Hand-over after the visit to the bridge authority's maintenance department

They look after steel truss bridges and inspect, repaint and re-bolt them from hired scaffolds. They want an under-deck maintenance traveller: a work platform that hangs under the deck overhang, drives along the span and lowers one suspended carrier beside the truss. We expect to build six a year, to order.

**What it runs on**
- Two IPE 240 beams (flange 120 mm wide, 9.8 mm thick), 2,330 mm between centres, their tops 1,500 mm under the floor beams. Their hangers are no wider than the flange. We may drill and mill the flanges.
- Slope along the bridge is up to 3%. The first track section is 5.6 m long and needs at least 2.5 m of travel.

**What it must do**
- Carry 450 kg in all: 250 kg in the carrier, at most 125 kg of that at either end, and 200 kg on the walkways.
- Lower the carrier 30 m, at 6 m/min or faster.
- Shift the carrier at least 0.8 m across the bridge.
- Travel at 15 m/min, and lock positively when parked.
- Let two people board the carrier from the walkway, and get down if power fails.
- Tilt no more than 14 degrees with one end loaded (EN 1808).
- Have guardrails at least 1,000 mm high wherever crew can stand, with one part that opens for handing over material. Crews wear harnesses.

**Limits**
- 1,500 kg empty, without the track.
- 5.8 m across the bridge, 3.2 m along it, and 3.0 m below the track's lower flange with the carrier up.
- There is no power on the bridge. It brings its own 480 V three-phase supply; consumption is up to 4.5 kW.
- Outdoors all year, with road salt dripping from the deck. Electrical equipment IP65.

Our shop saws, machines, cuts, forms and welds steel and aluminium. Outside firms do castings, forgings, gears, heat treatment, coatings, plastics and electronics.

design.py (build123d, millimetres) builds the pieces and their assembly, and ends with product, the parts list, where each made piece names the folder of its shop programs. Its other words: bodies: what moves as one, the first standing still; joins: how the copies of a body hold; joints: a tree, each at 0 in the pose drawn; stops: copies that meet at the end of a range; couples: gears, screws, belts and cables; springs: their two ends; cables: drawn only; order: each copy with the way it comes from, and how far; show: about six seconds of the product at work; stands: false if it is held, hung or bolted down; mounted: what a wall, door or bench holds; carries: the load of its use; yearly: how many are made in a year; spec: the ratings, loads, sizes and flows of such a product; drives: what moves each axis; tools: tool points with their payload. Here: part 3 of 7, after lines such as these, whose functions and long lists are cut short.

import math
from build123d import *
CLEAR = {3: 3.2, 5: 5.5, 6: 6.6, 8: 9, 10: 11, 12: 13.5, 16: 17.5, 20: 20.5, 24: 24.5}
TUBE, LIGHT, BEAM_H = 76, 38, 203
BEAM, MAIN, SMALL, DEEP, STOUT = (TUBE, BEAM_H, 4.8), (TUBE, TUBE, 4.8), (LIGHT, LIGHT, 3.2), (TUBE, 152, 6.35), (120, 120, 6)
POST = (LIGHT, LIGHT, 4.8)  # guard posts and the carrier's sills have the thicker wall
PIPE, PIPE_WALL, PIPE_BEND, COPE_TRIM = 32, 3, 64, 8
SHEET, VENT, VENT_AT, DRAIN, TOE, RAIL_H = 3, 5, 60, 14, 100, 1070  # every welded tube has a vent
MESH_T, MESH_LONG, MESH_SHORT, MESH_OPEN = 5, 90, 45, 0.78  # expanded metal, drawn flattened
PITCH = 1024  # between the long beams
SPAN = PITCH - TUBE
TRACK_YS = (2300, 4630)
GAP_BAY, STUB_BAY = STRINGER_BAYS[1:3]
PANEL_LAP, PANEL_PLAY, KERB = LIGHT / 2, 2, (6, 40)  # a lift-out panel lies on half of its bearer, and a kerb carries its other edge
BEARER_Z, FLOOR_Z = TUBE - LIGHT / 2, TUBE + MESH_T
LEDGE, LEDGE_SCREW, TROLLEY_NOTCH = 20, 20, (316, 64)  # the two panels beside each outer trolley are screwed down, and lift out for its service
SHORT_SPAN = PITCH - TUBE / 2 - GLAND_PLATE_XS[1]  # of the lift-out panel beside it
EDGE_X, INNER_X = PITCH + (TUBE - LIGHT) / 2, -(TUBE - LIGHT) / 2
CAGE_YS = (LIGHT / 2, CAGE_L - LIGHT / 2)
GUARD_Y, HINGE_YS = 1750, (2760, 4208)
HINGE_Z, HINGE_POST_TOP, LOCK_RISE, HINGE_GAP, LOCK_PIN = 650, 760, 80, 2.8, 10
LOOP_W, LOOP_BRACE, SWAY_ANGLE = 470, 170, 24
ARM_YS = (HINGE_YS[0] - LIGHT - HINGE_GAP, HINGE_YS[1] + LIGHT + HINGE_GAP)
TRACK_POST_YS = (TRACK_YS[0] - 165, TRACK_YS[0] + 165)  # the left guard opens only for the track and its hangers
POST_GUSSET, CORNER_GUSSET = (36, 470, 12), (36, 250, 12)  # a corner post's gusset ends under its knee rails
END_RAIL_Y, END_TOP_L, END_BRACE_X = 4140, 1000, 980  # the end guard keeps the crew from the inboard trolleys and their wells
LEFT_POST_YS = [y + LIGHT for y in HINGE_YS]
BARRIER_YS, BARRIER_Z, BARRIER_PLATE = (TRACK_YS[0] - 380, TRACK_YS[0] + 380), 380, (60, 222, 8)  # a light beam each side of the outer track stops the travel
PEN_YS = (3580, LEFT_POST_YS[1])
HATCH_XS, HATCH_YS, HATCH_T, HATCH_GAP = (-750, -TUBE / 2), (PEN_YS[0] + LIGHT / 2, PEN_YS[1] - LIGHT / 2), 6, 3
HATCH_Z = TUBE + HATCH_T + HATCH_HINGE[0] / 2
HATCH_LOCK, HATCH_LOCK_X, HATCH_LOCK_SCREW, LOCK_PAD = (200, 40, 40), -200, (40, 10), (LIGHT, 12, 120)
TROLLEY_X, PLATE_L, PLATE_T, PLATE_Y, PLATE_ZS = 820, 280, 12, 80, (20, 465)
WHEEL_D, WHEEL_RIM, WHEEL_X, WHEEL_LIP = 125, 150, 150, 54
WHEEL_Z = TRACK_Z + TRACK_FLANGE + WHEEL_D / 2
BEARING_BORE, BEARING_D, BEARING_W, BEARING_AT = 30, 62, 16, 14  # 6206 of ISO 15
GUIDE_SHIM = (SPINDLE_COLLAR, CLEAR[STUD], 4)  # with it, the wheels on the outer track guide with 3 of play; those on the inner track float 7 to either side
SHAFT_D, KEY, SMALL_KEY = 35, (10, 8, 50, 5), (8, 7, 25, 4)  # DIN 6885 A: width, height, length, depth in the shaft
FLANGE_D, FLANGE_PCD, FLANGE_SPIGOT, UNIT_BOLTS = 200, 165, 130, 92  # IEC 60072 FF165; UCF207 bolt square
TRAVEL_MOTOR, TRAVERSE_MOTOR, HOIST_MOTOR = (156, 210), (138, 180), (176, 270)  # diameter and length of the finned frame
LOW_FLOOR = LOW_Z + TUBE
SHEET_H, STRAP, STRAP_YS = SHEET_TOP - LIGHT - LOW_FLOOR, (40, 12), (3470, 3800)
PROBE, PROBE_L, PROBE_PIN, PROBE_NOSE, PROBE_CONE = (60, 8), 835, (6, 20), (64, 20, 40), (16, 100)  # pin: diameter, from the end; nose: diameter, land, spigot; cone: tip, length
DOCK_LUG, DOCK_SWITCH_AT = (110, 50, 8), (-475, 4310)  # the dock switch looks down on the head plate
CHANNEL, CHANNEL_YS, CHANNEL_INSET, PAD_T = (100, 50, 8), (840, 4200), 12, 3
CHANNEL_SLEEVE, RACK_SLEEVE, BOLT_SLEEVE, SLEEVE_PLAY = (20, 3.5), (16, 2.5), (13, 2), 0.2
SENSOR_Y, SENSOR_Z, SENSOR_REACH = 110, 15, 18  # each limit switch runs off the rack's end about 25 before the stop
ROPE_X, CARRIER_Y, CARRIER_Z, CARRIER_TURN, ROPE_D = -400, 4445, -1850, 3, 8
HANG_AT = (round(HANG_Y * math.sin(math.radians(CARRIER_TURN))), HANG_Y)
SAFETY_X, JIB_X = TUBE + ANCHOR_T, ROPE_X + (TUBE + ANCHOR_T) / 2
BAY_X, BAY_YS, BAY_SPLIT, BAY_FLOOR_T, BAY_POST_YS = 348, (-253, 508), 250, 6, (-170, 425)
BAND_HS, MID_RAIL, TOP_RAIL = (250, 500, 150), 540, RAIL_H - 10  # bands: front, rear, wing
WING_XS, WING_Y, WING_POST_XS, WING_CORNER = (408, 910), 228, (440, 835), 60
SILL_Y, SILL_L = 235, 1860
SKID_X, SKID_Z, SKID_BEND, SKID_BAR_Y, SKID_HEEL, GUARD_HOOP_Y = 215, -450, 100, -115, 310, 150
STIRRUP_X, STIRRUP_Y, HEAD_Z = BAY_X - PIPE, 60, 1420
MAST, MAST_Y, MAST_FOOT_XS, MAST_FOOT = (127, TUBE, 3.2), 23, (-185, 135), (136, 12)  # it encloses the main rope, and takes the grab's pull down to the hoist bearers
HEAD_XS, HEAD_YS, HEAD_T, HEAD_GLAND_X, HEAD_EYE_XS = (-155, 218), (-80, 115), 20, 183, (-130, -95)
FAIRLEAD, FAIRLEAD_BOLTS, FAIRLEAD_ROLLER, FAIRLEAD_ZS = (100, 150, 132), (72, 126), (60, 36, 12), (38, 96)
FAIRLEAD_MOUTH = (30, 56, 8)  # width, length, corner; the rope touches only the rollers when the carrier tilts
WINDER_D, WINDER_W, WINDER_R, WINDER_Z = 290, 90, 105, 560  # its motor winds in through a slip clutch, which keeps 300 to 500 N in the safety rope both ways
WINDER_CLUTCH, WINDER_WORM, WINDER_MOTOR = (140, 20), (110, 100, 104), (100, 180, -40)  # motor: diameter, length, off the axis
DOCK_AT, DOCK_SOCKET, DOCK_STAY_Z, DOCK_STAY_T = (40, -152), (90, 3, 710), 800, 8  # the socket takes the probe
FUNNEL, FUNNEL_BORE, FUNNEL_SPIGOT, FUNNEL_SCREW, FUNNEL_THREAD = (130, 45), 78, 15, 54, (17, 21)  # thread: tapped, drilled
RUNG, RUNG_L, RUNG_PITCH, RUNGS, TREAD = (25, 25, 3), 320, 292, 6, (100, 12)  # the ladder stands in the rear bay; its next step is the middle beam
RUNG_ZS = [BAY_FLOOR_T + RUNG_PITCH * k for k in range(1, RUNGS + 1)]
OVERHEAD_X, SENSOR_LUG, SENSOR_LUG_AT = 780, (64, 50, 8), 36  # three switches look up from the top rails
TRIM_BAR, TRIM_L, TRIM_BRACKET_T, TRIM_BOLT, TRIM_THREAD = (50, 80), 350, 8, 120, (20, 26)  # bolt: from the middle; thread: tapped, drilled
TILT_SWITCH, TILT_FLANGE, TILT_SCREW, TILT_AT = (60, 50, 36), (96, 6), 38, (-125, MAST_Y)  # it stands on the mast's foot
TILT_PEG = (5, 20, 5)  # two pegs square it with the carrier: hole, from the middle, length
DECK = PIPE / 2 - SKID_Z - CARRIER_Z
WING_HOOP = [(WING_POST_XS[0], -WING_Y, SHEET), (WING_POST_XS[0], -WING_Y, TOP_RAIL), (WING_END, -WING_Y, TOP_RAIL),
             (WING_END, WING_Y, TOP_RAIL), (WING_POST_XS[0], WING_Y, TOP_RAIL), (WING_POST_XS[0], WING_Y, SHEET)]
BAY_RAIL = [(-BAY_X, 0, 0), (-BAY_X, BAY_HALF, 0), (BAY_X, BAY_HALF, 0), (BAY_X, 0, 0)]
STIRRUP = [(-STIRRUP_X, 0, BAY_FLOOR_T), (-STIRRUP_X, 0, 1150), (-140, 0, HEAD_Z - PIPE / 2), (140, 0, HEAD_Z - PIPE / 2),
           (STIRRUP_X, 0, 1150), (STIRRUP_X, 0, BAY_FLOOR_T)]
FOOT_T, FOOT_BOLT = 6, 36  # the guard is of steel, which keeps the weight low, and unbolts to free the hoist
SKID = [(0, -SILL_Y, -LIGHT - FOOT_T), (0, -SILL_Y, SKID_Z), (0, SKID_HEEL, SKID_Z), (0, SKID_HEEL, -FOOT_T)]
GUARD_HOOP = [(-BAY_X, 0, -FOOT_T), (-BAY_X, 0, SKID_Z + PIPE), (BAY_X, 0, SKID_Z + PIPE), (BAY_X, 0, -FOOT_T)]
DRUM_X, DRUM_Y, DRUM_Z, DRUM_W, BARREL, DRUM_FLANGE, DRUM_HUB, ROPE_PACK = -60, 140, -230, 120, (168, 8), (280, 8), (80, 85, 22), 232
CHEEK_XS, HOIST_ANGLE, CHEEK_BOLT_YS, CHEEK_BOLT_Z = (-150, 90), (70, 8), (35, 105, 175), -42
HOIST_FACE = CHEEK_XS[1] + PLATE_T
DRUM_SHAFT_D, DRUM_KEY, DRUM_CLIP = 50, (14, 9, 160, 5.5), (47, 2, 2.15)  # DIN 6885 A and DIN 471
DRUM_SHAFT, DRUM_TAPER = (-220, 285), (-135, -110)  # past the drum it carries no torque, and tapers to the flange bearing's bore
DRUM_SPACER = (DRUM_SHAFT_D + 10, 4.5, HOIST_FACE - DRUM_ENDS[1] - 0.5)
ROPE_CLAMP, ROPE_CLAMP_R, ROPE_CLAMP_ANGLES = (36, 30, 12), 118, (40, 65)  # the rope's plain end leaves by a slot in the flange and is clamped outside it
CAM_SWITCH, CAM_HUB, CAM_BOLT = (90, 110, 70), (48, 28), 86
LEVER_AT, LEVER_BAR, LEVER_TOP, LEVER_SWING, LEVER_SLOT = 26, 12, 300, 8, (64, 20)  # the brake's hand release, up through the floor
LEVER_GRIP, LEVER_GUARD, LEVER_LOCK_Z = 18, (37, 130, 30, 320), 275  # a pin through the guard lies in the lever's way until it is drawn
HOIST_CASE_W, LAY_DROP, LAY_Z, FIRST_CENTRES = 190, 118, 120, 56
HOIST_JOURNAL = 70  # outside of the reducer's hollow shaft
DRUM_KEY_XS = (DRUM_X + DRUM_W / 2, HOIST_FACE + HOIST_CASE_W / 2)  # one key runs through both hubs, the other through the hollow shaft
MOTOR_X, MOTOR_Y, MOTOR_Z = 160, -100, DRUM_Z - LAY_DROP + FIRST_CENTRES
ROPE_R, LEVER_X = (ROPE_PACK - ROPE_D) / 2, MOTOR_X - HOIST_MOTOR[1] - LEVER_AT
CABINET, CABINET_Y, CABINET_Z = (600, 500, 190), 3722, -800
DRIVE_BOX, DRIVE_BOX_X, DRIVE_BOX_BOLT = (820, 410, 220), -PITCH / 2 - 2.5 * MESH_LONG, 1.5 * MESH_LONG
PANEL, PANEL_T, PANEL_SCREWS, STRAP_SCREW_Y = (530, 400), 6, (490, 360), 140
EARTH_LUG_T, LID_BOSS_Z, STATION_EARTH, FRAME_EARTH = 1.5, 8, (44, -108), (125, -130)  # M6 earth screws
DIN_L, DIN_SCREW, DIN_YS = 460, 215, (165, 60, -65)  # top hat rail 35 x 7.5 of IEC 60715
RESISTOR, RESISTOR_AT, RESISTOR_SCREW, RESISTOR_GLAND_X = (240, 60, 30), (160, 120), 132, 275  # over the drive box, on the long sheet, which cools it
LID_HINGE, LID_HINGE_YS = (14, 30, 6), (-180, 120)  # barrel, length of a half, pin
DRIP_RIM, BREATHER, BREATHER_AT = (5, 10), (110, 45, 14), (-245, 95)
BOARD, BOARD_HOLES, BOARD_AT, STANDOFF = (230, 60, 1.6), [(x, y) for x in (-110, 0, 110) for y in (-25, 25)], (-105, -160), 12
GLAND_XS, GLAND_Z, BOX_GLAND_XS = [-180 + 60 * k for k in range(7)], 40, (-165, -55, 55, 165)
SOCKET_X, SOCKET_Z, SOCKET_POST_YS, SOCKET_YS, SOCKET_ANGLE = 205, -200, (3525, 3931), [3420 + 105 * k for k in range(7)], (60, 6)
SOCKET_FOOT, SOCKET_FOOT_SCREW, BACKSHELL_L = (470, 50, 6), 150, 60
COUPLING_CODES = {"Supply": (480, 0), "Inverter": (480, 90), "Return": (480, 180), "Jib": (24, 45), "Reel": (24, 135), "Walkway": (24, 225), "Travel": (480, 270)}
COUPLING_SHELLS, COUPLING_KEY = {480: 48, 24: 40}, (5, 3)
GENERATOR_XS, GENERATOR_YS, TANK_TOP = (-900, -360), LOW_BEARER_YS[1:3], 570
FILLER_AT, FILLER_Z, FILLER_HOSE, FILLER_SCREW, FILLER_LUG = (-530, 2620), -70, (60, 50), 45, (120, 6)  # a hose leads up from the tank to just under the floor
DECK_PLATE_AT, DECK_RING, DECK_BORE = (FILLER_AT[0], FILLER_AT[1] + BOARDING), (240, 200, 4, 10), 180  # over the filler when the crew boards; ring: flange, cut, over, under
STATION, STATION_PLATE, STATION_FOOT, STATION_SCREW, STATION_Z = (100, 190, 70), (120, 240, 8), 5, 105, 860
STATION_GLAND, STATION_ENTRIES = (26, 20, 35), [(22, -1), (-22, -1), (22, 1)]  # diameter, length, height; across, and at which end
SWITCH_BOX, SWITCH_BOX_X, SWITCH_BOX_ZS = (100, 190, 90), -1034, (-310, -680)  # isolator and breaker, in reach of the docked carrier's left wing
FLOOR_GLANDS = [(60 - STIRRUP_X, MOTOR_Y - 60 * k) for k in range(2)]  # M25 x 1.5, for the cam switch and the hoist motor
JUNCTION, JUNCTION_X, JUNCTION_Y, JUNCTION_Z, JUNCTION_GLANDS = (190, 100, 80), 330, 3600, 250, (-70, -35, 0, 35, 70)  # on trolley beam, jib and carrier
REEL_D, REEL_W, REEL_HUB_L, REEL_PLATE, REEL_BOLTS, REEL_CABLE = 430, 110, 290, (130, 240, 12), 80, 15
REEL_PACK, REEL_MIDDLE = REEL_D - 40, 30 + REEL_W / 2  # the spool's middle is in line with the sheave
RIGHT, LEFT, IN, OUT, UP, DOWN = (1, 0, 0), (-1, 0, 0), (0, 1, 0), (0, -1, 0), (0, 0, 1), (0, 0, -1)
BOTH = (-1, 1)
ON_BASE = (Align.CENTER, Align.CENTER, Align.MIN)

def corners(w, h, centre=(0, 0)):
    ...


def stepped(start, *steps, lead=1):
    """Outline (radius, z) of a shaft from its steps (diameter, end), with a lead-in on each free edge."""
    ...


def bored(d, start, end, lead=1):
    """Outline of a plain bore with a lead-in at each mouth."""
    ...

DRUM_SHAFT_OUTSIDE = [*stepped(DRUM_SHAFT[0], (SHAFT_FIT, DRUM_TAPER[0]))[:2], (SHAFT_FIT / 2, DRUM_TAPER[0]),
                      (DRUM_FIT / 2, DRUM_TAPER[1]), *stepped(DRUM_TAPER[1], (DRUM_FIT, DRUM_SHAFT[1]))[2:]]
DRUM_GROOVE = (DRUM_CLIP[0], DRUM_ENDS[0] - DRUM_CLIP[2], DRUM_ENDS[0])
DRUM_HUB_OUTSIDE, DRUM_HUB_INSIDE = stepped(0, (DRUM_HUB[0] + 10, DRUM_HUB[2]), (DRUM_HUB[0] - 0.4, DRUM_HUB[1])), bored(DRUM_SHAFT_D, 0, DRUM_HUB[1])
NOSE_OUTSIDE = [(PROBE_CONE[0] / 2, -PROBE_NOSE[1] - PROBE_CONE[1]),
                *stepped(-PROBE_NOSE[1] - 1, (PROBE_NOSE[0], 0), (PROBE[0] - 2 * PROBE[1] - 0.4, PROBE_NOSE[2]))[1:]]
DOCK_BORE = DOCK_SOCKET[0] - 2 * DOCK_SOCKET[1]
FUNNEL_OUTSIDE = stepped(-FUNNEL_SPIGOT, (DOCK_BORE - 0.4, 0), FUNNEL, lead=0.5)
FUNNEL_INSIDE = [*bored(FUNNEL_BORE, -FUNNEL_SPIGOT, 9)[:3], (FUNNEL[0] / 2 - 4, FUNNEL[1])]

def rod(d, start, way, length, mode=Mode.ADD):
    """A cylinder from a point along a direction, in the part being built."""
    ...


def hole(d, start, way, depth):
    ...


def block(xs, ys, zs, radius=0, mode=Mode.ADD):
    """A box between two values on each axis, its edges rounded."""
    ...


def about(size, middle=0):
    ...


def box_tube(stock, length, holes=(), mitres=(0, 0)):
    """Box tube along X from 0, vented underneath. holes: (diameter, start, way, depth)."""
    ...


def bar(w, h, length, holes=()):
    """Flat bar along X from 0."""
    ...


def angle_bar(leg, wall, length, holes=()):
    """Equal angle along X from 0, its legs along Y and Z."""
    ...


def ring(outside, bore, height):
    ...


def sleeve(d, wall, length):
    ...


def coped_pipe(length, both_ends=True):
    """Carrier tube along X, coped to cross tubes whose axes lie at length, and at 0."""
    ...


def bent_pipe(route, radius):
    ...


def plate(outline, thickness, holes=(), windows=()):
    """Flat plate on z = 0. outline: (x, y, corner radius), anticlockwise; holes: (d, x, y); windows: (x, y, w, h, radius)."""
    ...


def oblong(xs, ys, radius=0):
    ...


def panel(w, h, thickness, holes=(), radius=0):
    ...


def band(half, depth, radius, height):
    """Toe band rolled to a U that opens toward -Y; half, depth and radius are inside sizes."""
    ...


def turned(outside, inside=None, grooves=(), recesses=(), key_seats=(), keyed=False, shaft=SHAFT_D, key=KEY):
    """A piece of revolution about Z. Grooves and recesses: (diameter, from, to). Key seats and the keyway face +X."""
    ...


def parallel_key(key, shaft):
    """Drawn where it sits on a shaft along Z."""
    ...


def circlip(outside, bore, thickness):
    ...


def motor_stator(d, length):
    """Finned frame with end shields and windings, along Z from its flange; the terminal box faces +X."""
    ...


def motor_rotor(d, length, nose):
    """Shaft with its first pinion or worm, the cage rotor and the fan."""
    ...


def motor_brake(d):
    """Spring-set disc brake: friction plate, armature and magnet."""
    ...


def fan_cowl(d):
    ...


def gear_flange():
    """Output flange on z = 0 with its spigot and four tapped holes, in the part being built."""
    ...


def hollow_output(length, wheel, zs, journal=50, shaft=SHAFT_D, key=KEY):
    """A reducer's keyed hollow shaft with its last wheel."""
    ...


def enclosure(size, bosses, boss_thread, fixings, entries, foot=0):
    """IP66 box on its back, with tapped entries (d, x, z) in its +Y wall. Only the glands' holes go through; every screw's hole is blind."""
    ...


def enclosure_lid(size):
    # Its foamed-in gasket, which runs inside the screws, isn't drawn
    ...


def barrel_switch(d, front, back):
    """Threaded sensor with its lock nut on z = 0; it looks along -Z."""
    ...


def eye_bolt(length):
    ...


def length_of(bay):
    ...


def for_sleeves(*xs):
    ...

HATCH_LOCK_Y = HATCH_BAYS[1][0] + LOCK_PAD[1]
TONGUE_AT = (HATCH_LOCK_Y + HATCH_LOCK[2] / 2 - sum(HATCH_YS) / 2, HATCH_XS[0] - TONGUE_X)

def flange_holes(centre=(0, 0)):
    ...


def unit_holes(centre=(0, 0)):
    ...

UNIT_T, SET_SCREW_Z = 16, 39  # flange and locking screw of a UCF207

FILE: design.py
def make_dock_probe():
    pin, z = PROBE_PIN
    with BuildPart() as probe:
        add(sleeve(*PROBE, PROBE_L))
        hole(pin, (-PROBE[0] / 2, 0, z), RIGHT, PROBE[0])
    return probe.part


def make_probe_nose():
    """Its shoulder is on z = 0. It is wider than the probe, so that no metal rubs in the socket."""
    pin, z = PROBE_PIN
    with BuildPart() as nose:
        add(turned(NOSE_OUTSIDE))
        hole(pin, (-PROBE[0] / 2, 0, z), RIGHT, PROBE[0])
    return nose.part


def make_nose_pin():
    return turned(stepped(0, (PROBE_PIN[0], PROBE[0]), lead=0.5))


def make_dock_lug():
    """Its origin is the switch's axis, and the jib lies toward +X."""
    (length, w, thickness), root = DOCK_LUG, JIB_X - TUBE / 2 - DOCK_SWITCH_AT[0]
    return plate([(root - length, -w / 2, 15), (root, -w / 2, 0), (root, w / 2, 0), (root - length, w / 2, 15)], thickness, [(18, 0, 0)])


def make_filler_lug():
    """Its origin is the filler's axis, and the jib lies toward +X."""
    (w, thickness), root = FILLER_LUG, JIB_X - TUBE / 2 - FILLER_AT[0]
    return plate([(-w / 2, -w / 2, 20), (root, -w / 2, 0), (root, w / 2, 0), (-w / 2, w / 2, 20)], thickness,
                 [(FILLER_HOSE[0] + 8, 0, 0), *[(6, 0, s * FILLER_SCREW) for s in BOTH]])


def make_reel_plate():
    """Its origin is the reel's axis."""
    w, h, thickness = REEL_PLATE
    return plate(oblong(about(w), (-w / 2, h - w / 2), 15), thickness, [(CLEAR[10], *p) for p in corners(REEL_BOLTS, REEL_BOLTS)])


# ---------------------------------------------------------------- carrier

BAY_INSIDE = (BAY_X + PIPE / 2, PIPE_BEND + PIPE / 2)
FRONT_BAND = (BAY_INSIDE[0], BAY_SPLIT - BAY_YS[0] + PIPE / 2, BAY_INSIDE[1], BAND_HS[0])
REAR_BAND = (BAY_INSIDE[0], BAY_YS[1] - BAY_SPLIT + PIPE / 2, BAY_INSIDE[1], BAND_HS[1])
WING_BAND = (WING_Y + PIPE / 2, length_of(WING_XS) - 2 * SHEET, WING_CORNER, BAND_HS[2])
FLOOR_RIM = PIPE / 2 + 2 * SHEET

ROPE_WAY = (0, MAST_Y, MAST[0] - 7, MAST[1] - 7, 3)


def make_carrier_sill():
    return box_tube(POST, SILL_L, for_sleeves(*about(2 * (SKID_X - FOOT_BOLT), SILL_L / 2)))


def make_carrier_joist():
    return box_tube(SMALL, 2 * SILL_Y - LIGHT)


def make_hoist_bearer():
    leg, wall = HOIST_ANGLE
    length = 2 * SILL_Y - LIGHT
    return angle_bar(leg, wall, length, [(CLEAR[12], (length / 2 + s * y, 0, -CHEEK_BOLT_Z), IN, wall) for y in CHEEK_BOLT_YS for s in BOTH])


def make_centre_floor():
    outline = oblong(about(2 * (BAY_X + FLOOR_RIM)), (BAY_YS[0] - FLOOR_RIM, BAY_YS[1] + FLOOR_RIM), PIPE_BEND + FLOOR_RIM)
    feet = [(CLEAR[8], s * x, y) for s in BOTH for x, y in ((SKID_X - FOOT_BOLT, -SILL_Y), (SKID_X, SKID_HEEL + FOOT_BOLT), (BAY_X, GUARD_HOOP_Y + FOOT_BOLT))]
    for_lever = (LEVER_X + LEVER_SLOT[0] / 2 - LEVER_SLOT[1] / 2, MOTOR_Y, *LEVER_SLOT, 4)
    return plate(outline, BAY_FLOOR_T, [*[(25, *p) for p in FLOOR_GLANDS], *feet], [ROPE_WAY, for_lever])


def make_mast():
    return box_tube(MAST, HEAD_Z - BAY_FLOOR_T - MAST_FOOT[1])


def make_mast_foot():
    x, y = TILT_AT
    holes = [*[(6, x, y + s * TILT_SCREW) for s in BOTH], *[(TILT_PEG[0], x + s * TILT_PEG[1], y) for s in BOTH]]
    return plate(oblong(MAST_FOOT_XS, about(MAST_FOOT[0], MAST_Y), 20), MAST_FOOT[1], holes, [ROPE_WAY])


def make_tilt_switch():
    """Its gland looks along -X."""
    (w, length, height), (flange, thickness) = TILT_SWITCH, TILT_FLANGE
    with BuildPart() as switch:
        add(panel(w, flange, thickness, [(CLEAR[6], 0, s * TILT_SCREW) for s in BOTH], 8))
        block(about(w), about(length), (0, height), 4)
        rod(16, (0, 0, height / 2), LEFT, w / 2 + 18)
        with GridLocations(2 * TILT_PEG[1], 0, 2, 1):
            add(turned(stepped(-TILT_PEG[2], (TILT_PEG[0] - 0.4, thickness), lead=0.5)))
    return switch.part


def make_wing_floor():
    half, corner = WING_Y + FLOOR_RIM, WING_CORNER + 2 * SHEET
    return plate([(WING_XS[0], -half, 0), (WING_XS[1], -half, corner), (WING_XS[1], half, corner), (WING_XS[0], half, 0)], SHEET)


WING_RIB = (20, 20, 2)


def make_wing_rib():
    return box_tube(WING_RIB, length_of(WING_XS) - LIGHT)


def make_front_band():
    return band(*FRONT_BAND)


def make_rear_band():
    return band(*REAR_BAND)


def make_wing_band():
    return band(*WING_BAND)


def make_wing_hoop():
    return bent_pipe(WING_HOOP, PIPE_BEND)


def make_wing_post():
    return coped_pipe(TOP_RAIL - SHEET, both_ends=False)


def make_wing_side_rail():
    return coped_pipe(length_of(WING_POST_XS))


def make_wing_end_rail():
    return coped_pipe(2 * WING_Y)


def make_trim_bracket():
    """It is welded to the wing's floor on its inner side only, so that the weight seats; rain drains past its ends."""
    holes = [(CLEAR[8], (TRIM_L / 2 + s * TRIM_BOLT, -TRIM_BRACKET_T / 2, 0), IN, TRIM_BRACKET_T) for s in BOTH]
    return bar(TRIM_BRACKET_T, TRIM_BAR[1], TRIM_L, holes)


TRIM_HOLES = [(TRIM_L / 2 + s * TRIM_BOLT, -TRIM_BAR[0] / 2, 0) for s in BOTH]


def make_trim_weight():
    return bar(*TRIM_BAR, TRIM_L, [(d, p, IN, depth) for p in TRIM_HOLES for d, depth in zip((8, 6.8), TRIM_THREAD)])


def make_bay_rail():
    return bent_pipe(BAY_RAIL, PIPE_BEND)


def make_bay_lower_post():
    return coped_pipe(MID_RAIL - BAY_FLOOR_T, both_ends=False)


def make_bay_upper_post():
    return coped_pipe(TOP_RAIL - MID_RAIL)


def make_stirrup():
    return bent_pipe(STIRRUP, PIPE_BEND)


def make_ladder_stile():
    return bar(*STRAP, RUNG_ZS[-1] - BAY_FLOOR_T)


def make_rung():
    return box_tube(RUNG, RUNG_L)


def make_ladder_tread():
    """The lowest step is deep, as the rear band leaves no room for toes behind it."""
    return bar(*TREAD, RUNG_L)


def make_dock_socket():
    return sleeve(*DOCK_SOCKET)


def make_dock_stay():
    """Ties the socket's foot to the mast."""
    (x, y), r, face = DOCK_AT, DOCK_SOCKET[0] / 2 + 17, MAST_Y - MAST[1] / 2
    return plate([(-MAST[0] / 2, face, 0), (x - r, y - r, 40), (x + r, y - r, 40), (x + r, y + r, 40), (MAST[0] / 2, face, 0)], DOCK_STAY_T, [(DOCK_SOCKET[0] + SLEEVE_PLAY, x, y)])


def make_dock_funnel():
    with BuildPart() as funnel:
        add(turned(FUNNEL_OUTSIDE, FUNNEL_INSIDE))
        for s in BOTH:
            for d, depth in zip((6, 5), FUNNEL_THREAD):
                hole(d, (s * FUNNEL_SCREW, 0, 0), UP, depth)
    return funnel.part


def make_sensor_lug():
    """Its origin is the switch's axis, and the rail lies toward -X."""
    length, w, thickness = SENSOR_LUG
    return plate(oblong((w / 2 - length - 7, w / 2 - 7), about(w), 8), thickness, [(18, 0, 0)])


LEVER_LOCK_X = LEVER_X + (LEVER_GRIP + LOCK_PIN + 1) / 2
LEVER_GUARD_X = LEVER_X - LEVER_GUARD[2] + LEVER_GUARD[1]  # its open end


def make_lever_guard():
    half = LEVER_GUARD[0] + SHEET
    with BuildPart() as guard:
        add(band(*LEVER_GUARD))
        hole(LOCK_PIN + 0.5, (-half, LEVER_GUARD_X - LEVER_LOCK_X, LEVER_LOCK_Z - BAY_FLOOR_T), RIGHT, 2 * half)
    return guard.part


def make_skid():
    return bent_pipe(SKID, SKID_BEND)


def make_skid_bar():
    return coped_pipe(2 * SKID_X)


def make_guard_hoop():
    return bent_pipe(GUARD_HOOP, SKID_BEND)


def make_guard_foot():
    return plate(oblong((-LIGHT / 2, FOOT_BOLT + 14), about(LIGHT), 8), FOOT_T, [(CLEAR[8], FOOT_BOLT, 0), (8, 0, 0)])


GRAB_BOLT, GRAB_H, GRAB_MOUTH = 28, 190, (24, 34)


def make_head_plate():
    """Its tongue carries the dock's funnel, and is what the dock switch sees."""
    (left, right), (front, back), (x, y), r = HEAD_XS, HEAD_YS, DOCK_AT, FUNNEL[0] / 2 + 5
    holes = [(3 * ROPE_D, *HANG_AT), *[(8, *p) for p in corners(*FAIRLEAD_BOLTS, HANG_AT)], (GRAB_MOUTH[0] + 0.5, SAFETY_X, MAST_Y),
             *[(CLEAR[10], SAFETY_X, MAST_Y + s * GRAB_BOLT) for s in BOTH], (25, HEAD_GLAND_X, MAST_Y), *[(12, eye, MAST_Y) for eye in HEAD_EYE_XS],
             (DOCK_BORE, x, y), *[(CLEAR[6], x + s * FUNNEL_SCREW, y) for s in BOTH]]
    return plate([(left, front, 15), (left + 40, y - r, 50), (x + r, y - r, 50), (x + r, front, 15), (right, front, 15), (right, back, 15), (left, back, 15)], HEAD_T, holes)


def make_carrier_eye():
    return eye_bolt(HEAD_T)


FAIRLEAD_AXLE = FAIRLEAD_ROLLER[0] / 2 + ROPE_D / 2 + 1
FAIRLEAD_AXES = [*[((0, s * FAIRLEAD_AXLE, FAIRLEAD_ZS[0]), RIGHT) for s in BOTH], *[((s * FAIRLEAD_AXLE, 0, FAIRLEAD_ZS[1]), IN) for s in BOTH]]


def make_fairlead():
    """The frame of two crossed pairs of rollers, between which the main rope runs."""
    (w, length, height), (_, roller_l, axle) = FAIRLEAD, FAIRLEAD_ROLLER
    post = (w - roller_l) / 2 - 0.2
    with BuildPart() as frame:
        add(panel(w, length, 6, [(CLEAR[8], *p) for p in corners(*FAIRLEAD_BOLTS)], 8))
        with BuildSketch():
            with Locations(*corners(w - post, w - post)):
                RectangleRounded(post, post, 4)
        extrude(amount=height)
        block(about(w), about(w), (height - 4, height))
        for middle, way in FAIRLEAD_AXES:
            rod(axle, Vector(middle) - Vector(way) * w / 2, way, w)
        hole(3 * ROPE_D, (0, 0, 0), UP, height)
        with BuildSketch(Plane.XY.offset(height)):
            RectangleRounded(*FAIRLEAD_MOUTH)
        extrude(amount=-height / 2, mode=Mode.SUBTRACT)
    return frame.part


def make_fairlead_roller():
    d, length, axle = FAIRLEAD_ROLLER
    return turned(stepped(-length / 2, (d, length / 2)), bored(axle + 0.1, *about(length), 0.5))


def make_rope_grab():
    """It hangs under z = 0, with its governor toward -Y; its hardened bell mouth stands up through the head plate."""
    d, height = GRAB_MOUTH
    with BuildPart() as grab:
        block(about(84), about(56), (-GRAB_H, 0), 5)
        rod(110, (0, -40, -115), IN, 66)
        rod(d, (0, 0, 0), UP, height)
        hole(ROPE_D + 2, (0, 0, height), DOWN, GRAB_H + height)
        fillet(grab.edges().group_by(Axis.Z)[-1].sort_by(SortBy.LENGTH)[0], 6)
        for s in BOTH:
            hole(10, (s * GRAB_BOLT, 0, 0), DOWN, 24)
    return grab.part


WINDER_X, WINDER_GEAR_Z = MAST[0] / 2 + REEL_PLATE[2], WINDER_W + WINDER_CLUTCH[1]
WINDER_TERMINAL = Vector(WINDER_MOTOR[2] - WINDER_MOTOR[0] / 2 - 15, -170, WINDER_GEAR_Z + WINDER_WORM[2] / 2)
WINDER_MOUTH, WINDER_TOP = Vector(WINDER_R, 70, WINDER_W / 2), Vector(WINDER_R, HEAD_Z - GRAB_H - 4 - WINDER_Z, SAFETY_X - WINDER_X)


def make_winder_case():
    """Its back is on z = 0; its guard tube takes the safety rope from under the grab. Its motor runs with the hoist's, faster than
    the rope comes in on any layer; lowering, it stands, and the rope draws off against the clutch."""
    way, (w, h, depth), (d, length, off) = WINDER_TOP - WINDER_MOUTH, WINDER_WORM, WINDER_MOTOR
    with BuildPart() as case:
        block(about(w + 40, off / 2), about(h), (WINDER_GEAR_Z, WINDER_GEAR_Z + depth), 8)
        rod(d, (off, -h / 2, WINDER_TERMINAL.Z), OUT, length)
        fillet(case.edges().sort_by(Axis.Y)[0], 12)
        block(about(40, WINDER_TERMINAL.X + 5), (WINDER_TERMINAL.Y, WINDER_TERMINAL.Y + 70), about(60, WINDER_TERMINAL.Z), 4)
        add(turned(stepped(0, (WINDER_D, WINDER_W), (WINDER_CLUTCH[0], WINDER_GEAR_Z), lead=5)))
        rod(30, WINDER_MOUTH, way, way.length)
        hole(24, WINDER_MOUTH, way, way.length)
        hole(WINDER_D - 6, (0, 0, 16), UP, WINDER_W - 22)
        rod(30, (0, 0, 0), UP, WINDER_W)
        for x, y in corners(REEL_BOLTS, REEL_BOLTS):
            hole(10, (x, y, 0), UP, 16)
    return case.part


def make_winder_spool():
    near, far = 16.2, WINDER_W - 6.2
    return turned(stepped(near, (WINDER_D - 12, near + 3), (WINDER_D - 40, far - 3), (WINDER_D - 12, far)), bored(30.1, near, far))


def cheek(holes):
    """Drawn in the carrier's Y and Z."""
    first, last, r = CHEEK_BOLT_YS[0] - 25, CHEEK_BOLT_YS[-1] + 25, FLANGE_D / 2
    outline = [(DRUM_Y - r, DRUM_Z - r, 50), (DRUM_Y + r, DRUM_Z - r, 50), (DRUM_Y + r, DRUM_Z + r, 30), (last, -60, 20), (last, -16, 8), (first, -16, 8),
               (first, -70, 20), (DRUM_Y - r, DRUM_Z + r, 20)]
    return plate(outline, PLATE_T, [*[(CLEAR[12], y, CHEEK_BOLT_Z) for y in CHEEK_BOLT_YS], *holes])


def make_gear_cheek():
    return cheek(flange_holes((DRUM_Y, DRUM_Z)))


def make_bearing_cheek():
    return cheek([*unit_holes((DRUM_Y, DRUM_Z)), *[(8, DRUM_Y + s * CAM_BOLT, DRUM_Z) for s in BOTH]])


def make_cheek_pad():
    return plate(oblong((CHEEK_BOLT_YS[0] - 25, CHEEK_BOLT_YS[-1] + 25), about(52, CHEEK_BOLT_Z), 3), PAD_T, [(CLEAR[12], y, CHEEK_BOLT_Z) for y in CHEEK_BOLT_YS])


def make_drum_barrel():
    return sleeve(*BARREL, DRUM_W)


ROPE_CLAMP_SPOTS = [Vector(ROPE_CLAMP_R, 0).rotate(Axis.Z, a) for a in ROPE_CLAMP_ANGLES]


def make_drum_flange():
    with BuildPart() as flange:
        add(ring(DRUM_FLANGE[0], DRUM_HUB[0], DRUM_FLANGE[1]))
        with BuildSketch():
            with Locations((BARREL[0] / 2 + 10, 0)):
                SlotOverall(5 * ROPE_D, ROPE_D + 4, rotation=90)
            with Locations(*ROPE_CLAMP_SPOTS):
                Circle(4)
            with Locations((-(BARREL[0] + DRUM_HUB[0]) / 4, 0)):
                Circle(5)  # vent
        extrude(amount=DRUM_FLANGE[1], mode=Mode.SUBTRACT)
    return flange.part


def make_rope_clamp():
    """The rope lies in its groove, which runs along Y."""
    w, length, height = ROPE_CLAMP
    with BuildPart() as clamp:
        add(panel(w, length, height, [(CLEAR[8], 0, 0)], 4))
        with BuildSketch(Plane.XZ):
            with Locations((-10, 0)):
                SlotOverall(2 * ROPE_D - 1, ROPE_D, rotation=90)
        extrude(amount=length, both=True, mode=Mode.SUBTRACT)
    return clamp.part


def make_drum_hub():
    return turned(DRUM_HUB_OUTSIDE, DRUM_HUB_INSIDE, keyed=True, shaft=DRUM_SHAFT_D, key=DRUM_KEY)


def make_drum_spacer():
    return sleeve(*DRUM_SPACER)


def make_drum_shaft():
    return turned(DRUM_SHAFT_OUTSIDE, grooves=[DRUM_GROOVE], key_seats=DRUM_KEY_XS, shaft=DRUM_SHAFT_D, key=DRUM_KEY)


def make_drum_key():
    return parallel_key(DRUM_KEY, DRUM_SHAFT_D)


def make_drum_circlip():
    return circlip(60, *DRUM_CLIP[:2])


def make_rope_pack():
    """Four layers; seven turns stay on at the bottom of the range."""
    turns = DRUM_W // ROPE_D - 1
    with BuildPart() as pack:
        with BuildSketch(Plane.XZ):
            Polygon((BARREL[0] / 2, 0), (ROPE_R, 0), (ROPE_R, DRUM_W), (BARREL[0] / 2, DRUM_W), align=None)
            with Locations(*[(ROPE_R, (k + 0.5) * DRUM_W / turns) for k in range(turns)]):
                Circle(ROPE_D / 2)
        revolve(axis=Axis.Z)
    return pack.part


CAM_HUB_Z = SET_SCREW_Z + 8  # from the bearing cheek, as are the cam switch's sizes
CAM_CASE_Z, CAM_SCREW_Z = CAM_HUB_Z + CAM_HUB[1] + 1, CAM_HUB_Z + 12


def make_cam_switch():
    """Its bracket bridges the drum shaft's bearing."""
    w, h, depth = CAM_SWITCH
    with BuildPart() as switch:
        block(about(w), about(h), (CAM_CASE_Z, CAM_CASE_Z + depth), 5)
        block(about(2 * CAM_BOLT - 28), about(40), (0, CAM_CASE_Z + 6))
        block(about(2 * CAM_BOLT + 24), about(40), (0, 6))
        block(about(2 * CAM_BOLT - 40), about(40), (0, CAM_CASE_Z), mode=Mode.SUBTRACT)
        rod(22, (0, 0, CAM_CASE_Z + depth / 2), LEFT, w / 2 + 18)
        hole(12.1, (0, 0, CAM_CASE_Z), UP, 30)
        for s in BOTH:
            hole(CLEAR[8], (s * CAM_BOLT, 0, 0), UP, 6)
    return switch.part


def make_cam_hub():
    with BuildPart() as hub:
        add(turned(stepped(CAM_HUB_Z, (CAM_HUB[0], CAM_CASE_Z - 1), (12, CAM_CASE_Z + 28), lead=0.5), recesses=[(SHAFT_D, CAM_HUB_Z, CHEEK_XS[0] - DRUM_SHAFT[0])]))
        hole(6, (0, 0, CAM_SCREW_Z), OUT, 30)
    return hub.part


def make_hoist_reducer():
    """Double worm case: the wheel on the drum's axis (Z), the layshaft under it along X, the first stage at the motor's nose."""
    x, y, face = MOTOR_Y - DRUM_Y, MOTOR_Z - DRUM_Z, MOTOR_X - HOIST_FACE
    with BuildPart() as case:
        rod(250, (0, 0, 22), UP, HOIST_CASE_W - 44)
        fillet(case.edges().filter_by(GeomType.CIRCLE), 16)
        rod(268, (0, 0, 60), UP, 14)
        with Locations((0, 0, 54)):
            with PolarLocations(129, 8, 22.5):
                Cylinder(11, 26, align=ON_BASE)
        rod(84, (x, -LAY_DROP, LAY_Z), RIGHT, 125 - x)
        rod(96, (112, -LAY_DROP, LAY_Z), RIGHT, 18)
        rod(118, (x - 42, -LAY_DROP, LAY_Z), RIGHT, 84)
        with Locations((x, y)):
            add(turned(stepped(face, (HOIST_MOTOR[0] - 16, face + 16), (104, face + 120), (130, face + 150), (70, face + 175), lead=4)))
        rod(120, (0, 0, 0), UP, HOIST_CASE_W)
        gear_flange()
        hole(224, (0, 0, 30), UP, HOIST_CASE_W - 60)
        hole(34.1, (x - 30.2, -LAY_DROP, LAY_Z), RIGHT, 140.4 - x)
        hole(98, (x - 18, -LAY_DROP, LAY_Z), RIGHT, 36)
        hole(HOIST_JOURNAL + 0.1, (0, 0, -4), UP, HOIST_CASE_W + 4)
        hole(20.1, (x, y, face), UP, 125)
    return case.part


def make_hoist_output():
    return hollow_output(HOIST_CASE_W, 200, about(40, LAY_Z), HOIST_JOURNAL, DRUM_SHAFT_D, DRUM_KEY)


def make_hoist_layshaft():
    """Along Z from the first worm wheel."""
    return turned(stepped(-30, (34, -14), (90, 14), (34, DRUM_Y - MOTOR_Y + 110)))


def make_hoist_stator():
    return motor_stator(*HOIST_MOTOR)


def make_hoist_rotor():
    return motor_rotor(*HOIST_MOTOR, 120)


def make_hoist_brake():
    with BuildPart() as brake:
        add(motor_brake(HOIST_MOTOR[0]))
        for s in BOTH:
            hole(8.1, (0, s * 60, LEVER_AT), (0, s, 0), 12)
    return brake.part


def make_brake_lever():
    """Yoke and stem, along X from the motor's axis. While it is pulled, the carrier sinks against the centrifugal brake; let go, the brake's springs throw it back."""
    top = LEVER_TOP - MOTOR_Z
    with BuildPart() as lever:
        with Locations((0, 0, -LEVER_BAR / 2)):
            add(ring(160, 146, LEVER_BAR))
        block((-80, -8), about(160), about(LEVER_BAR), mode=Mode.SUBTRACT)
        for s in BOTH:
            rod(8, (0, s * 60.2, 0), (0, s, 0), 16)
        block((76, top - 100), about(LEVER_BAR), about(LEVER_BAR))
        rod(LEVER_GRIP, (top, 0, 0), LEFT, 110)
    return lever.part


def make_hoist_cowl():
    """The ends of its slot are the brake lever's stops."""
    r, swing = HOIST_MOTOR[0] / 2, math.radians(LEVER_SWING)
    with BuildPart() as cowl:
        add(fan_cowl(HOIST_MOTOR[0]))
        block((0, r), about(LEVER_BAR + 1), (LEVER_AT - r * math.tan(swing) - LEVER_BAR / 2 / math.cos(swing), LEVER_AT + LEVER_BAR / 2), mode=Mode.SUBTRACT)
    return cowl.part


# ---------------------------------------------------------------- supply and controls
# The generator set's pieces are drawn in the lower frame's X and Y, standing on z = 0.

def make_generator_cradle():
    left, right = GENERATOR_XS
    with BuildPart() as cradle:
        for x in GENERATOR_XS:
            block(about(50, x), (1870, 2800), (0, 8))
            for y in GENERATOR_YS:
                hole(CLEAR[8], (x, y, 0), UP, 8)
        for y in (1890, 2785):
            with BuildSketch(Plane(((left + right) / 2, y, 224), x_dir=RIGHT, z_dir=OUT), mode=Mode.PRIVATE) as hoop:
                RectangleRounded(right - left + 110, 412, 70)
            with BuildSketch(Plane(((left + right) / 2, y, 18), z_dir=RIGHT)):
                Circle(13)
            sweep(path=hoop.sketch.wire())
        for y in (2130, 2700):
            block((left, right), about(40, y), (6, 60))
    return cradle.part


def make_generator_engine():
    with BuildPart() as engine:
        block((-860, -470), (2340, 2730), (60, 330), 25)
        block((-850, -365), (1990, 2720), (290, 443), 25)
        rod(260, (-660, 2330, 190), IN, 20)
        for k in range(5):
            block((-480, -400), (2420, 2640), about(8, 170 + 22 * k))
    return engine.part


def make_generator_sump():
    with BuildPart() as sump:
        with BuildSketch(Plane.XY.offset(12)):
            with Locations((-665, 2540)):
                RectangleRounded(220, 245, 45)
        extrude(amount=48)
        fillet(sump.edges().group_by(Axis.Z)[0], 14)
    return sump.part


def make_alternator():
    with BuildPart() as alternator:
        rod(220, (-660, 2040, 168), IN, 290)
        fillet(alternator.edges().sort_by(Axis.Y)[0], 25)
        block((-760, -560), about(60, 2130), (50, 120))
        block((-800, -520), (2000, 2330), (0, 60), mode=Mode.SUBTRACT)
        block((-570, -480), (2120, 2260), (110, 230), 8)
    return alternator.part


def make_generator_silencer():
    with BuildPart() as silencer:
        rod(130, (-845, 2220, 50), UP, 240)
        fillet(silencer.edges().sort_by(Axis.Z)[0], 30)
    return silencer.part


def make_generator_tank():
    with BuildPart() as tank:
        block((-600, -275), (1870, 2700), (443, TANK_TOP), 35)
        rod(FILLER_HOSE[1], (*FILLER_AT, TANK_TOP), UP, 35)
    return tank.part


def make_filler_neck():
    """Cap, neck and flange on z = 0, and the hose with its clip."""
    (outside, bore), foot = FILLER_HOSE, LOW_FLOOR + TANK_TOP - FILLER_Z
    with BuildPart() as neck:
        add(panel(outside + 20, 2 * FILLER_SCREW + 20, 4, [(CLEAR[6], 0, s * FILLER_SCREW) for s in BOTH], 20))
        add(turned(stepped(foot, (outside, foot + 10), (outside + 4, foot + 25), (outside, 20), (outside + 10, 42))))
        hole(bore, (0, 0, foot), UP, 36 - foot)
    return neck.part


def make_reel_hub():
    """Spring and slip-ring housing, with its flange on z = 0."""
    with BuildPart() as hub:
        add(panel(120, 120, 16, [(10, *p) for p in corners(REEL_BOLTS, REEL_BOLTS)], 10))
        add(turned(stepped(10, (80, 30), (40, 30.4 + REEL_W), (120, REEL_HUB_L))))
    return hub.part


def make_reel_spool():
    return turned(stepped(30.2, (REEL_D, 34), (REEL_PACK, 26 + REEL_W), (REEL_D, 30.2 + REEL_W)), bored(40.1, 30.2, 30.2 + REEL_W))


CABINET_BOSSES, DRIVE_BOSSES = corners(*PANEL_SCREWS), [(s * DIN_SCREW, 0) for s in BOTH]
CABINET_FIXINGS = [(y - CABINET_Y, s * STRAP_SCREW_Y) for y in STRAP_YS for s in BOTH]
FOOT_Y = sum(SOCKET_POST_YS) / 2
CABINET_ENTRIES = [*[(25, x, GLAND_Z) for x in GLAND_XS], *[(8, FOOT_Y + s * SOCKET_FOOT_SCREW - CABINET_Y, SOCKET_X - TUBE / 2) for s in BOTH]]
DRIVE_FIXINGS = [(0, s * DRIVE_BOX_BOLT) for s in BOTH]  # its feet reach through the mesh to the bearer
DRIVE_ENTRIES = [(25, x, GLAND_Z) for x in (*BOX_GLAND_XS, RESISTOR_GLAND_X)]


LID_HINGE_X = -CABINET[0] / 2 - LID_HINGE[0] / 2 - 2


def make_control_cabinet():
    """With the pins of its lid's hinges, and a drip rim and a breather underneath."""
    (w, h, depth), (barrel, length, pin), (rim, drop) = CABINET, LID_HINGE, DRIP_RIM
    with BuildPart() as cabinet:
        add(enclosure(CABINET, CABINET_BOSSES, 6, CABINET_FIXINGS, CABINET_ENTRIES))
        for y in LID_HINGE_YS:
            rod(barrel, (LID_HINGE_X, y, depth), IN, length)
            block((LID_HINGE_X, 1 - w / 2), (y, y + length), (depth - 20, depth - 1))
            rod(pin, (LID_HINGE_X, y, depth), IN, 2 * length - 4)
        with BuildSketch(Plane((0, -h / 2, depth / 2), x_dir=RIGHT, z_dir=OUT)):
            RectangleRounded(w - 16, depth, 8)
            RectangleRounded(w - 16 - 2 * rim, depth - 2 * rim, 3, mode=Mode.SUBTRACT)
        extrude(amount=drop)
        with BuildSketch(Plane((BREATHER_AT[0], -h / 2, BREATHER_AT[1]), x_dir=UP, z_dir=OUT)):
            SlotOverall(*BREATHER[:2])
        extrude(amount=BREATHER[2])
        rod(26, (BREATHER_AT[0] + 70, -h / 2, BREATHER_AT[1] - 30), OUT, BREATHER[2])  # drain plug
    return cabinet.part


def make_cabinet_lid():
    barrel, length, pin = LID_HINGE
    with BuildPart() as lid:
        add(enclosure_lid(CABINET))
        for y in LID_HINGE_YS:
            rod(barrel, (LID_HINGE_X, y + length, 0), IN, length)
            block((LID_HINGE_X, 1 - CABINET[0] / 2), (y + length, y + 2 * length), (1, 12))
            hole(pin + 0.2, (LID_HINGE_X, y + length, 0), IN, length)
    return lid.part

def make_drive_box():
    return enclosure(DRIVE_BOX, DRIVE_BOSSES, 5, DRIVE_FIXINGS, DRIVE_ENTRIES, MESH_T)


def make_drive_box_lid():
    return enclosure_lid(DRIVE_BOX)


def make_mounting_panel():
    holes = [*[(CLEAR[6], *p) for p in CABINET_BOSSES], *[(5, s * DIN_SCREW, y) for y in DIN_YS for s in BOTH],
             *[(4.2, BOARD_AT[0] + x, BOARD_AT[1] + y) for x, y in BOARD_HOLES]]
    return panel(*PANEL, PANEL_T, holes, 6)


def make_din_rail():
    with BuildPart() as rail:
        block(about(DIN_L), about(27), (0, 7.5))
        block(about(DIN_L), about(35), (6.5, 7.5))
        block(about(DIN_L), about(25), (1, 7.5), mode=Mode.SUBTRACT)
        for s in BOTH:
            hole(CLEAR[5], (s * DIN_SCREW, 0, 0), UP, 1)
    return rail.part


def make_brake_resistor():
    length, w, height = RESISTOR
    with BuildPart() as resistor:
        add(panel(2 * RESISTOR_SCREW + 16, w, 3, [(CLEAR[5], s * RESISTOR_SCREW, 0) for s in BOTH], 4))
        block(about(length), about(w), (0, height), 2)
    return resistor.part


def make_interface_board():
    return panel(*BOARD, [(CLEAR[3], *p) for p in BOARD_HOLES])


def make_gland():
    with BuildPart() as gland:
        add(turned(stepped(-12, (25, 0), (28, 30), lead=2)))
        for z in (0, 14):
            with BuildSketch(Plane.XY.offset(z)):
                RegularPolygon(15, 6, major_radius=False)
            extrude(amount=7)
        hole(16, (0, 0, -12), UP, 42)
    return gland.part


def make_cable_grip():
    """A gland whose wire stocking takes the reel's pull over ten cable diameters; the weave isn't drawn"""
    with BuildPart() as grip:
        add(make_gland())
        add(ring(20, 16, 10 * REEL_CABLE))
    return grip.part


COUPLING_L = 110


def make_coupling(name):
    """Keyed bulkhead connector with its elbow plug, which takes the lead from -Y."""
    volts, angle = COUPLING_CODES[name]
    d, (w, height) = COUPLING_SHELLS[volts], COUPLING_KEY
    with BuildPart() as coupling:
        add(turned(stepped(-30, (25, 0), (d - 4, 10), (d - 12, 40), (d, 70), (d - 8, COUPLING_L + 22), lead=2)))
        rod(d - 18, (0, 0, COUPLING_L), OUT, 50)
        with Locations(Location((0, 0, 10), (0, 0, angle))):
            Box(d / 2 - 6 + height, w, 30, align=(Align.MIN, Align.CENTER, Align.MIN))
    return coupling.part


def make_backshell():
    """Screws onto a coupling's tail, seals it, and clamps the cable's sheath."""
    with BuildPart() as shell:
        add(turned(stepped(0, (34, 36), (28, BACKSHELL_L), lead=2)))
        for z in (0, BACKSHELL_L - 16):
            with BuildSketch(Plane.XY.offset(z)):
                RegularPolygon(18, 6, major_radius=False)
            extrude(amount=10)
        hole(25, (0, 0, 0), UP, 27)
        hole(16, (0, 0, 0), UP, BACKSHELL_L)
    return shell.part


def make_socket_foot():
    return panel(*SOCKET_FOOT, [(CLEAR[8], s * SOCKET_FOOT_SCREW, 0) for s in BOTH], 5)


CABINET_TOP = CABINET_Z + CABINET[1] / 2
SOCKET_SILL = SOCKET_Z - 35


def make_socket_post():
    return box_tube(SMALL, SOCKET_SILL - CABINET_TOP - SOCKET_FOOT[2])


def make_socket_rail():
    leg, wall = SOCKET_ANGLE
    return angle_bar(leg, wall, SOCKET_YS[-1] - SOCKET_YS[0] + 80, [(25, (y - SOCKET_YS[0] + 40, 0, SOCKET_Z - SOCKET_SILL), IN, wall) for y in SOCKET_YS])


def make_station_plate():
    return panel(*STATION_PLATE, [(6, *STATION_EARTH), *[(6, 0, s * STATION_SCREW) for s in BOTH]], 6)


def station_foot():
    add(panel(40, 2 * STATION_SCREW + 20, STATION_FOOT, [(CLEAR[6], 0, s * STATION_SCREW) for s in BOTH], 5))


def field_box(size, entries):
    """A box on its foot with the glands that are named, in the part being built."""
    w, h, depth = size
    station_foot()
    block(about(w), about(h), (0, depth), 6)
    for x, end in entries:
        rod(STATION_GLAND[0], (x, end * h / 2, STATION_GLAND[2]), (0, end, 0), STATION_GLAND[1])


def make_control_station():
    """Emergency stop, dead-man button, direction selector, key switch, bypass key, reset, engine start and stop, and hatch release, all at 24 V."""
    with BuildPart() as station:
        field_box(STATION, STATION_ENTRIES[:1])
        with BuildSketch(Plane.XY.offset(STATION[2])):
            with GridLocations(44, 42, 2, 4):
                Circle(14)
        extrude(amount=14)
        rod(42, (22, 63, STATION[2] + 14), UP, 12)
    return station.part


def make_isolator():
    """With its padlockable rotary handle outside."""
    depth = SWITCH_BOX[2]
    with BuildPart() as isolator:
        field_box(SWITCH_BOX, STATION_ENTRIES[:2])
        rod(66, (0, 0, depth), UP, 10)
        block(about(14), about(62), (depth, depth + 32), 4)
    return isolator.part


def make_breaker():
    """Its lever and test button lie under a sealed flap."""
    depth = SWITCH_BOX[2]
    with BuildPart() as breaker:
        field_box(SWITCH_BOX, STATION_ENTRIES[1:])
        block(about(82), about(64), (depth - 6, depth + 16), 5)
    return breaker.part


def make_junction_box():
    length, w, depth = JUNCTION
    with BuildPart() as box:
        station_foot()
        block(about(w), about(length), (0, depth), 6)
        for y in JUNCTION_GLANDS:
            rod(30, (-w / 2 - 20, y, depth / 2), RIGHT, w + 40)
    return box.part


def make_earth_lug():
    with BuildPart() as lug:
        add(ring(12, 6.4, EARTH_LUG_T))
        block((5, 12), about(5), (0, EARTH_LUG_T))
        rod(6, (9, 0, 3.5), RIGHT, 9)
    return lug.part


def make_ranging_switch():
    return barrel_switch(18, 30, 40)


def make_limit_switch():
    return barrel_switch(18, SENSOR_REACH, 40)


# ---------------------------------------------------------------- places

def on(x, y, z, way=UP, across=None):
    """A place: the piece's Z points along way, its X along across."""
    return Plane((x, y, z), x_dir=across or (IN if way[0] else RIGHT), z_dir=way).location


def at(x, y, z, way=UP, across=None):
    return on(x, y, DECK + z, way, across)


def lengthwise(x, y, z):
    return at(x, y, z, UP, IN)


def upright(x, y, z):
    return at(x, y, z, LEFT, UP)


def sideways(side):
    return (side, 0, 0)


def endways(side):
    return (0, side, 0)


BAY_STARTS = (TUBE / 2, TUBE / 2 - PITCH)  # main frame, side frame
RIGHT_LEFT = (1, -1)
CAGE_POSTS = [(x, y) for x in (EDGE_X, INNER_X) for y in CAGE_YS]
GUARD_POSTS = [(EDGE_X, GUARD_Y), (INNER_X, GUARD_Y), *[(-EDGE_X, y) for y in (GUARD_Y, CAGE_YS[1], *LEFT_POST_YS, *TRACK_POST_YS)],
               *[(INNER_X, y) for y in (END_RAIL_Y, *PEN_YS)]]  # the first two of these three flank the way into the hatch, and are its handholds
HINGE_POSTS = [(EDGE_X, y) for y in HINGE_YS]
CORNER_POSTS = [*GUARD_POSTS[3:6:2], *CAGE_POSTS[::2]]
GUSSET_WAYS = [(x, y, (OUT if y == PEN_YS[0] else IN) if x == INNER_X and y > GUARD_Y else LEFT if x > 0 else RIGHT)
               for x, y in GUARD_POSTS + CAGE_POSTS + HINGE_POSTS]  # each post with the way that its gusset points
POST_FEET, CORNER_FEET = ([at(x, y, BEAM_H, (way[1], -way[0], 0), way) * Pos(LIGHT / 2, 0, -POST_GUSSET[2] / 2)
                           for x, y, way in GUSSET_WAYS if ((x, y) in CORNER_POSTS) == corner] for corner in (False, True))
TROLLEY_BAYS = [(GAP_BAY, 1, 1, SPAN), (GAP_BAY, -1, 1, SPAN), (STUB_BAY, 1, -1, SHORT_SPAN), (STUB_BAY, -1, -1, SPAN)]  # each with its side, the way to the trolley beam, and its panel's span
TROLLEY_PANELS = [at(s * (PITCH - (TUBE + span) / 2), (sum(bay) - t * PANEL_LAP) / 2, TUBE if s == t else FLOOR_Z, (0, 0, s * t), sideways(s)) for bay, s, t, span in TROLLEY_BAYS]
KERBS = [at(s * (PITCH - TUBE / 2 - PANEL_PLAY), bay[t > 0] - t * (TROLLEY_NOTCH[1] + KERB[0] / 2), FLOOR_Z + KERB[1] / 2, UP, sideways(-s)) for bay, s, t, _ in TROLLEY_BAYS]
LEDGES = [at(s * (PITCH - TUBE / 2 - x), bay[t < 0], TUBE - LEDGE / 2, UP, endways(t)) for bay, s, t, span in TROLLEY_BAYS for x in (span - LEDGE / 2, LEDGE / 2)]
DECK_PLATE = at(*DECK_PLATE_AT, FLOOR_Z)
HATCH = lengthwise(HATCH_XS[0], sum(HATCH_YS) / 2, HATCH_Z)
TONGUE_SPOT, LOCK_SPOT = HATCH * on(*TONGUE_AT, TUBE - HATCH_Z, DOWN), at(HATCH_LOCK_X, HATCH_LOCK_Y, BEARER_Z - HATCH_LOCK_SCREW[1], IN, LEFT)
BARRIER_PLATES = [at(s * PITCH, y, BEAM_H, sideways(-s), endways(-s)) for s in RIGHT_LEFT for y in BARRIER_YS]
BARRIERS = [p * on(0, BARRIER_Z - BEAM_H, 0, DOWN) for p in BARRIER_PLATES[:2]]
REFLECTORS = [p * Pos(0, BARRIER_Z - BEAM_H, BARRIER_PLATE[2]) for p in BARRIER_PLATES[2:]]
SWAY_WAYS = [(0, s * math.cos(math.radians(SWAY_ANGLE)), math.sin(math.radians(SWAY_ANGLE))) for s in BOTH]
SWAY_FOOT = (EDGE_X, sum(HINGE_YS) / 2, BEAM_H + LIGHT / 2 / math.cos(math.radians(SWAY_ANGLE)))
LOOP_X = EDGE_X + LOOP_W - LIGHT
LOCKS = [at(EDGE_X + LOCK_RISE, y + s * LIGHT / 2, HINGE_Z, endways(s)) for s, y in zip(BOTH, ARM_YS)]
BUFFER_SPOTS = [at(s * (PITCH + TUBE / 2), y, BEAM_H, sideways(-s), endways(-s)) for y in TRACK_YS for s in RIGHT_LEFT]

DRIVES, IDLERS = ([at(s * TROLLEY_X, y, 0) for y in TRACK_YS] for s in RIGHT_LEFT)
TROLLEYS = DRIVES + IDLERS
WHEEL_SEATS = [t * on(x * WHEEL_X, s * PLATE_Y, WHEEL_Z, endways(-s), DOWN) for t in TROLLEYS for s in BOTH for x in BOTH]
GUIDE_WHEELS = [k for k in range(len(WHEEL_SEATS)) if k // 4 % 2 == 0]  # those on the outer track
WHEELS = [seat * Pos(Z=GUIDE_SHIM[2] if k in GUIDE_WHEELS else 0) for k, seat in enumerate(WHEEL_SEATS)]
BEARINGS = [w * Pos(Z=BEARING_AT + k * BEARING_W) for w in WHEELS for k in range(2)]
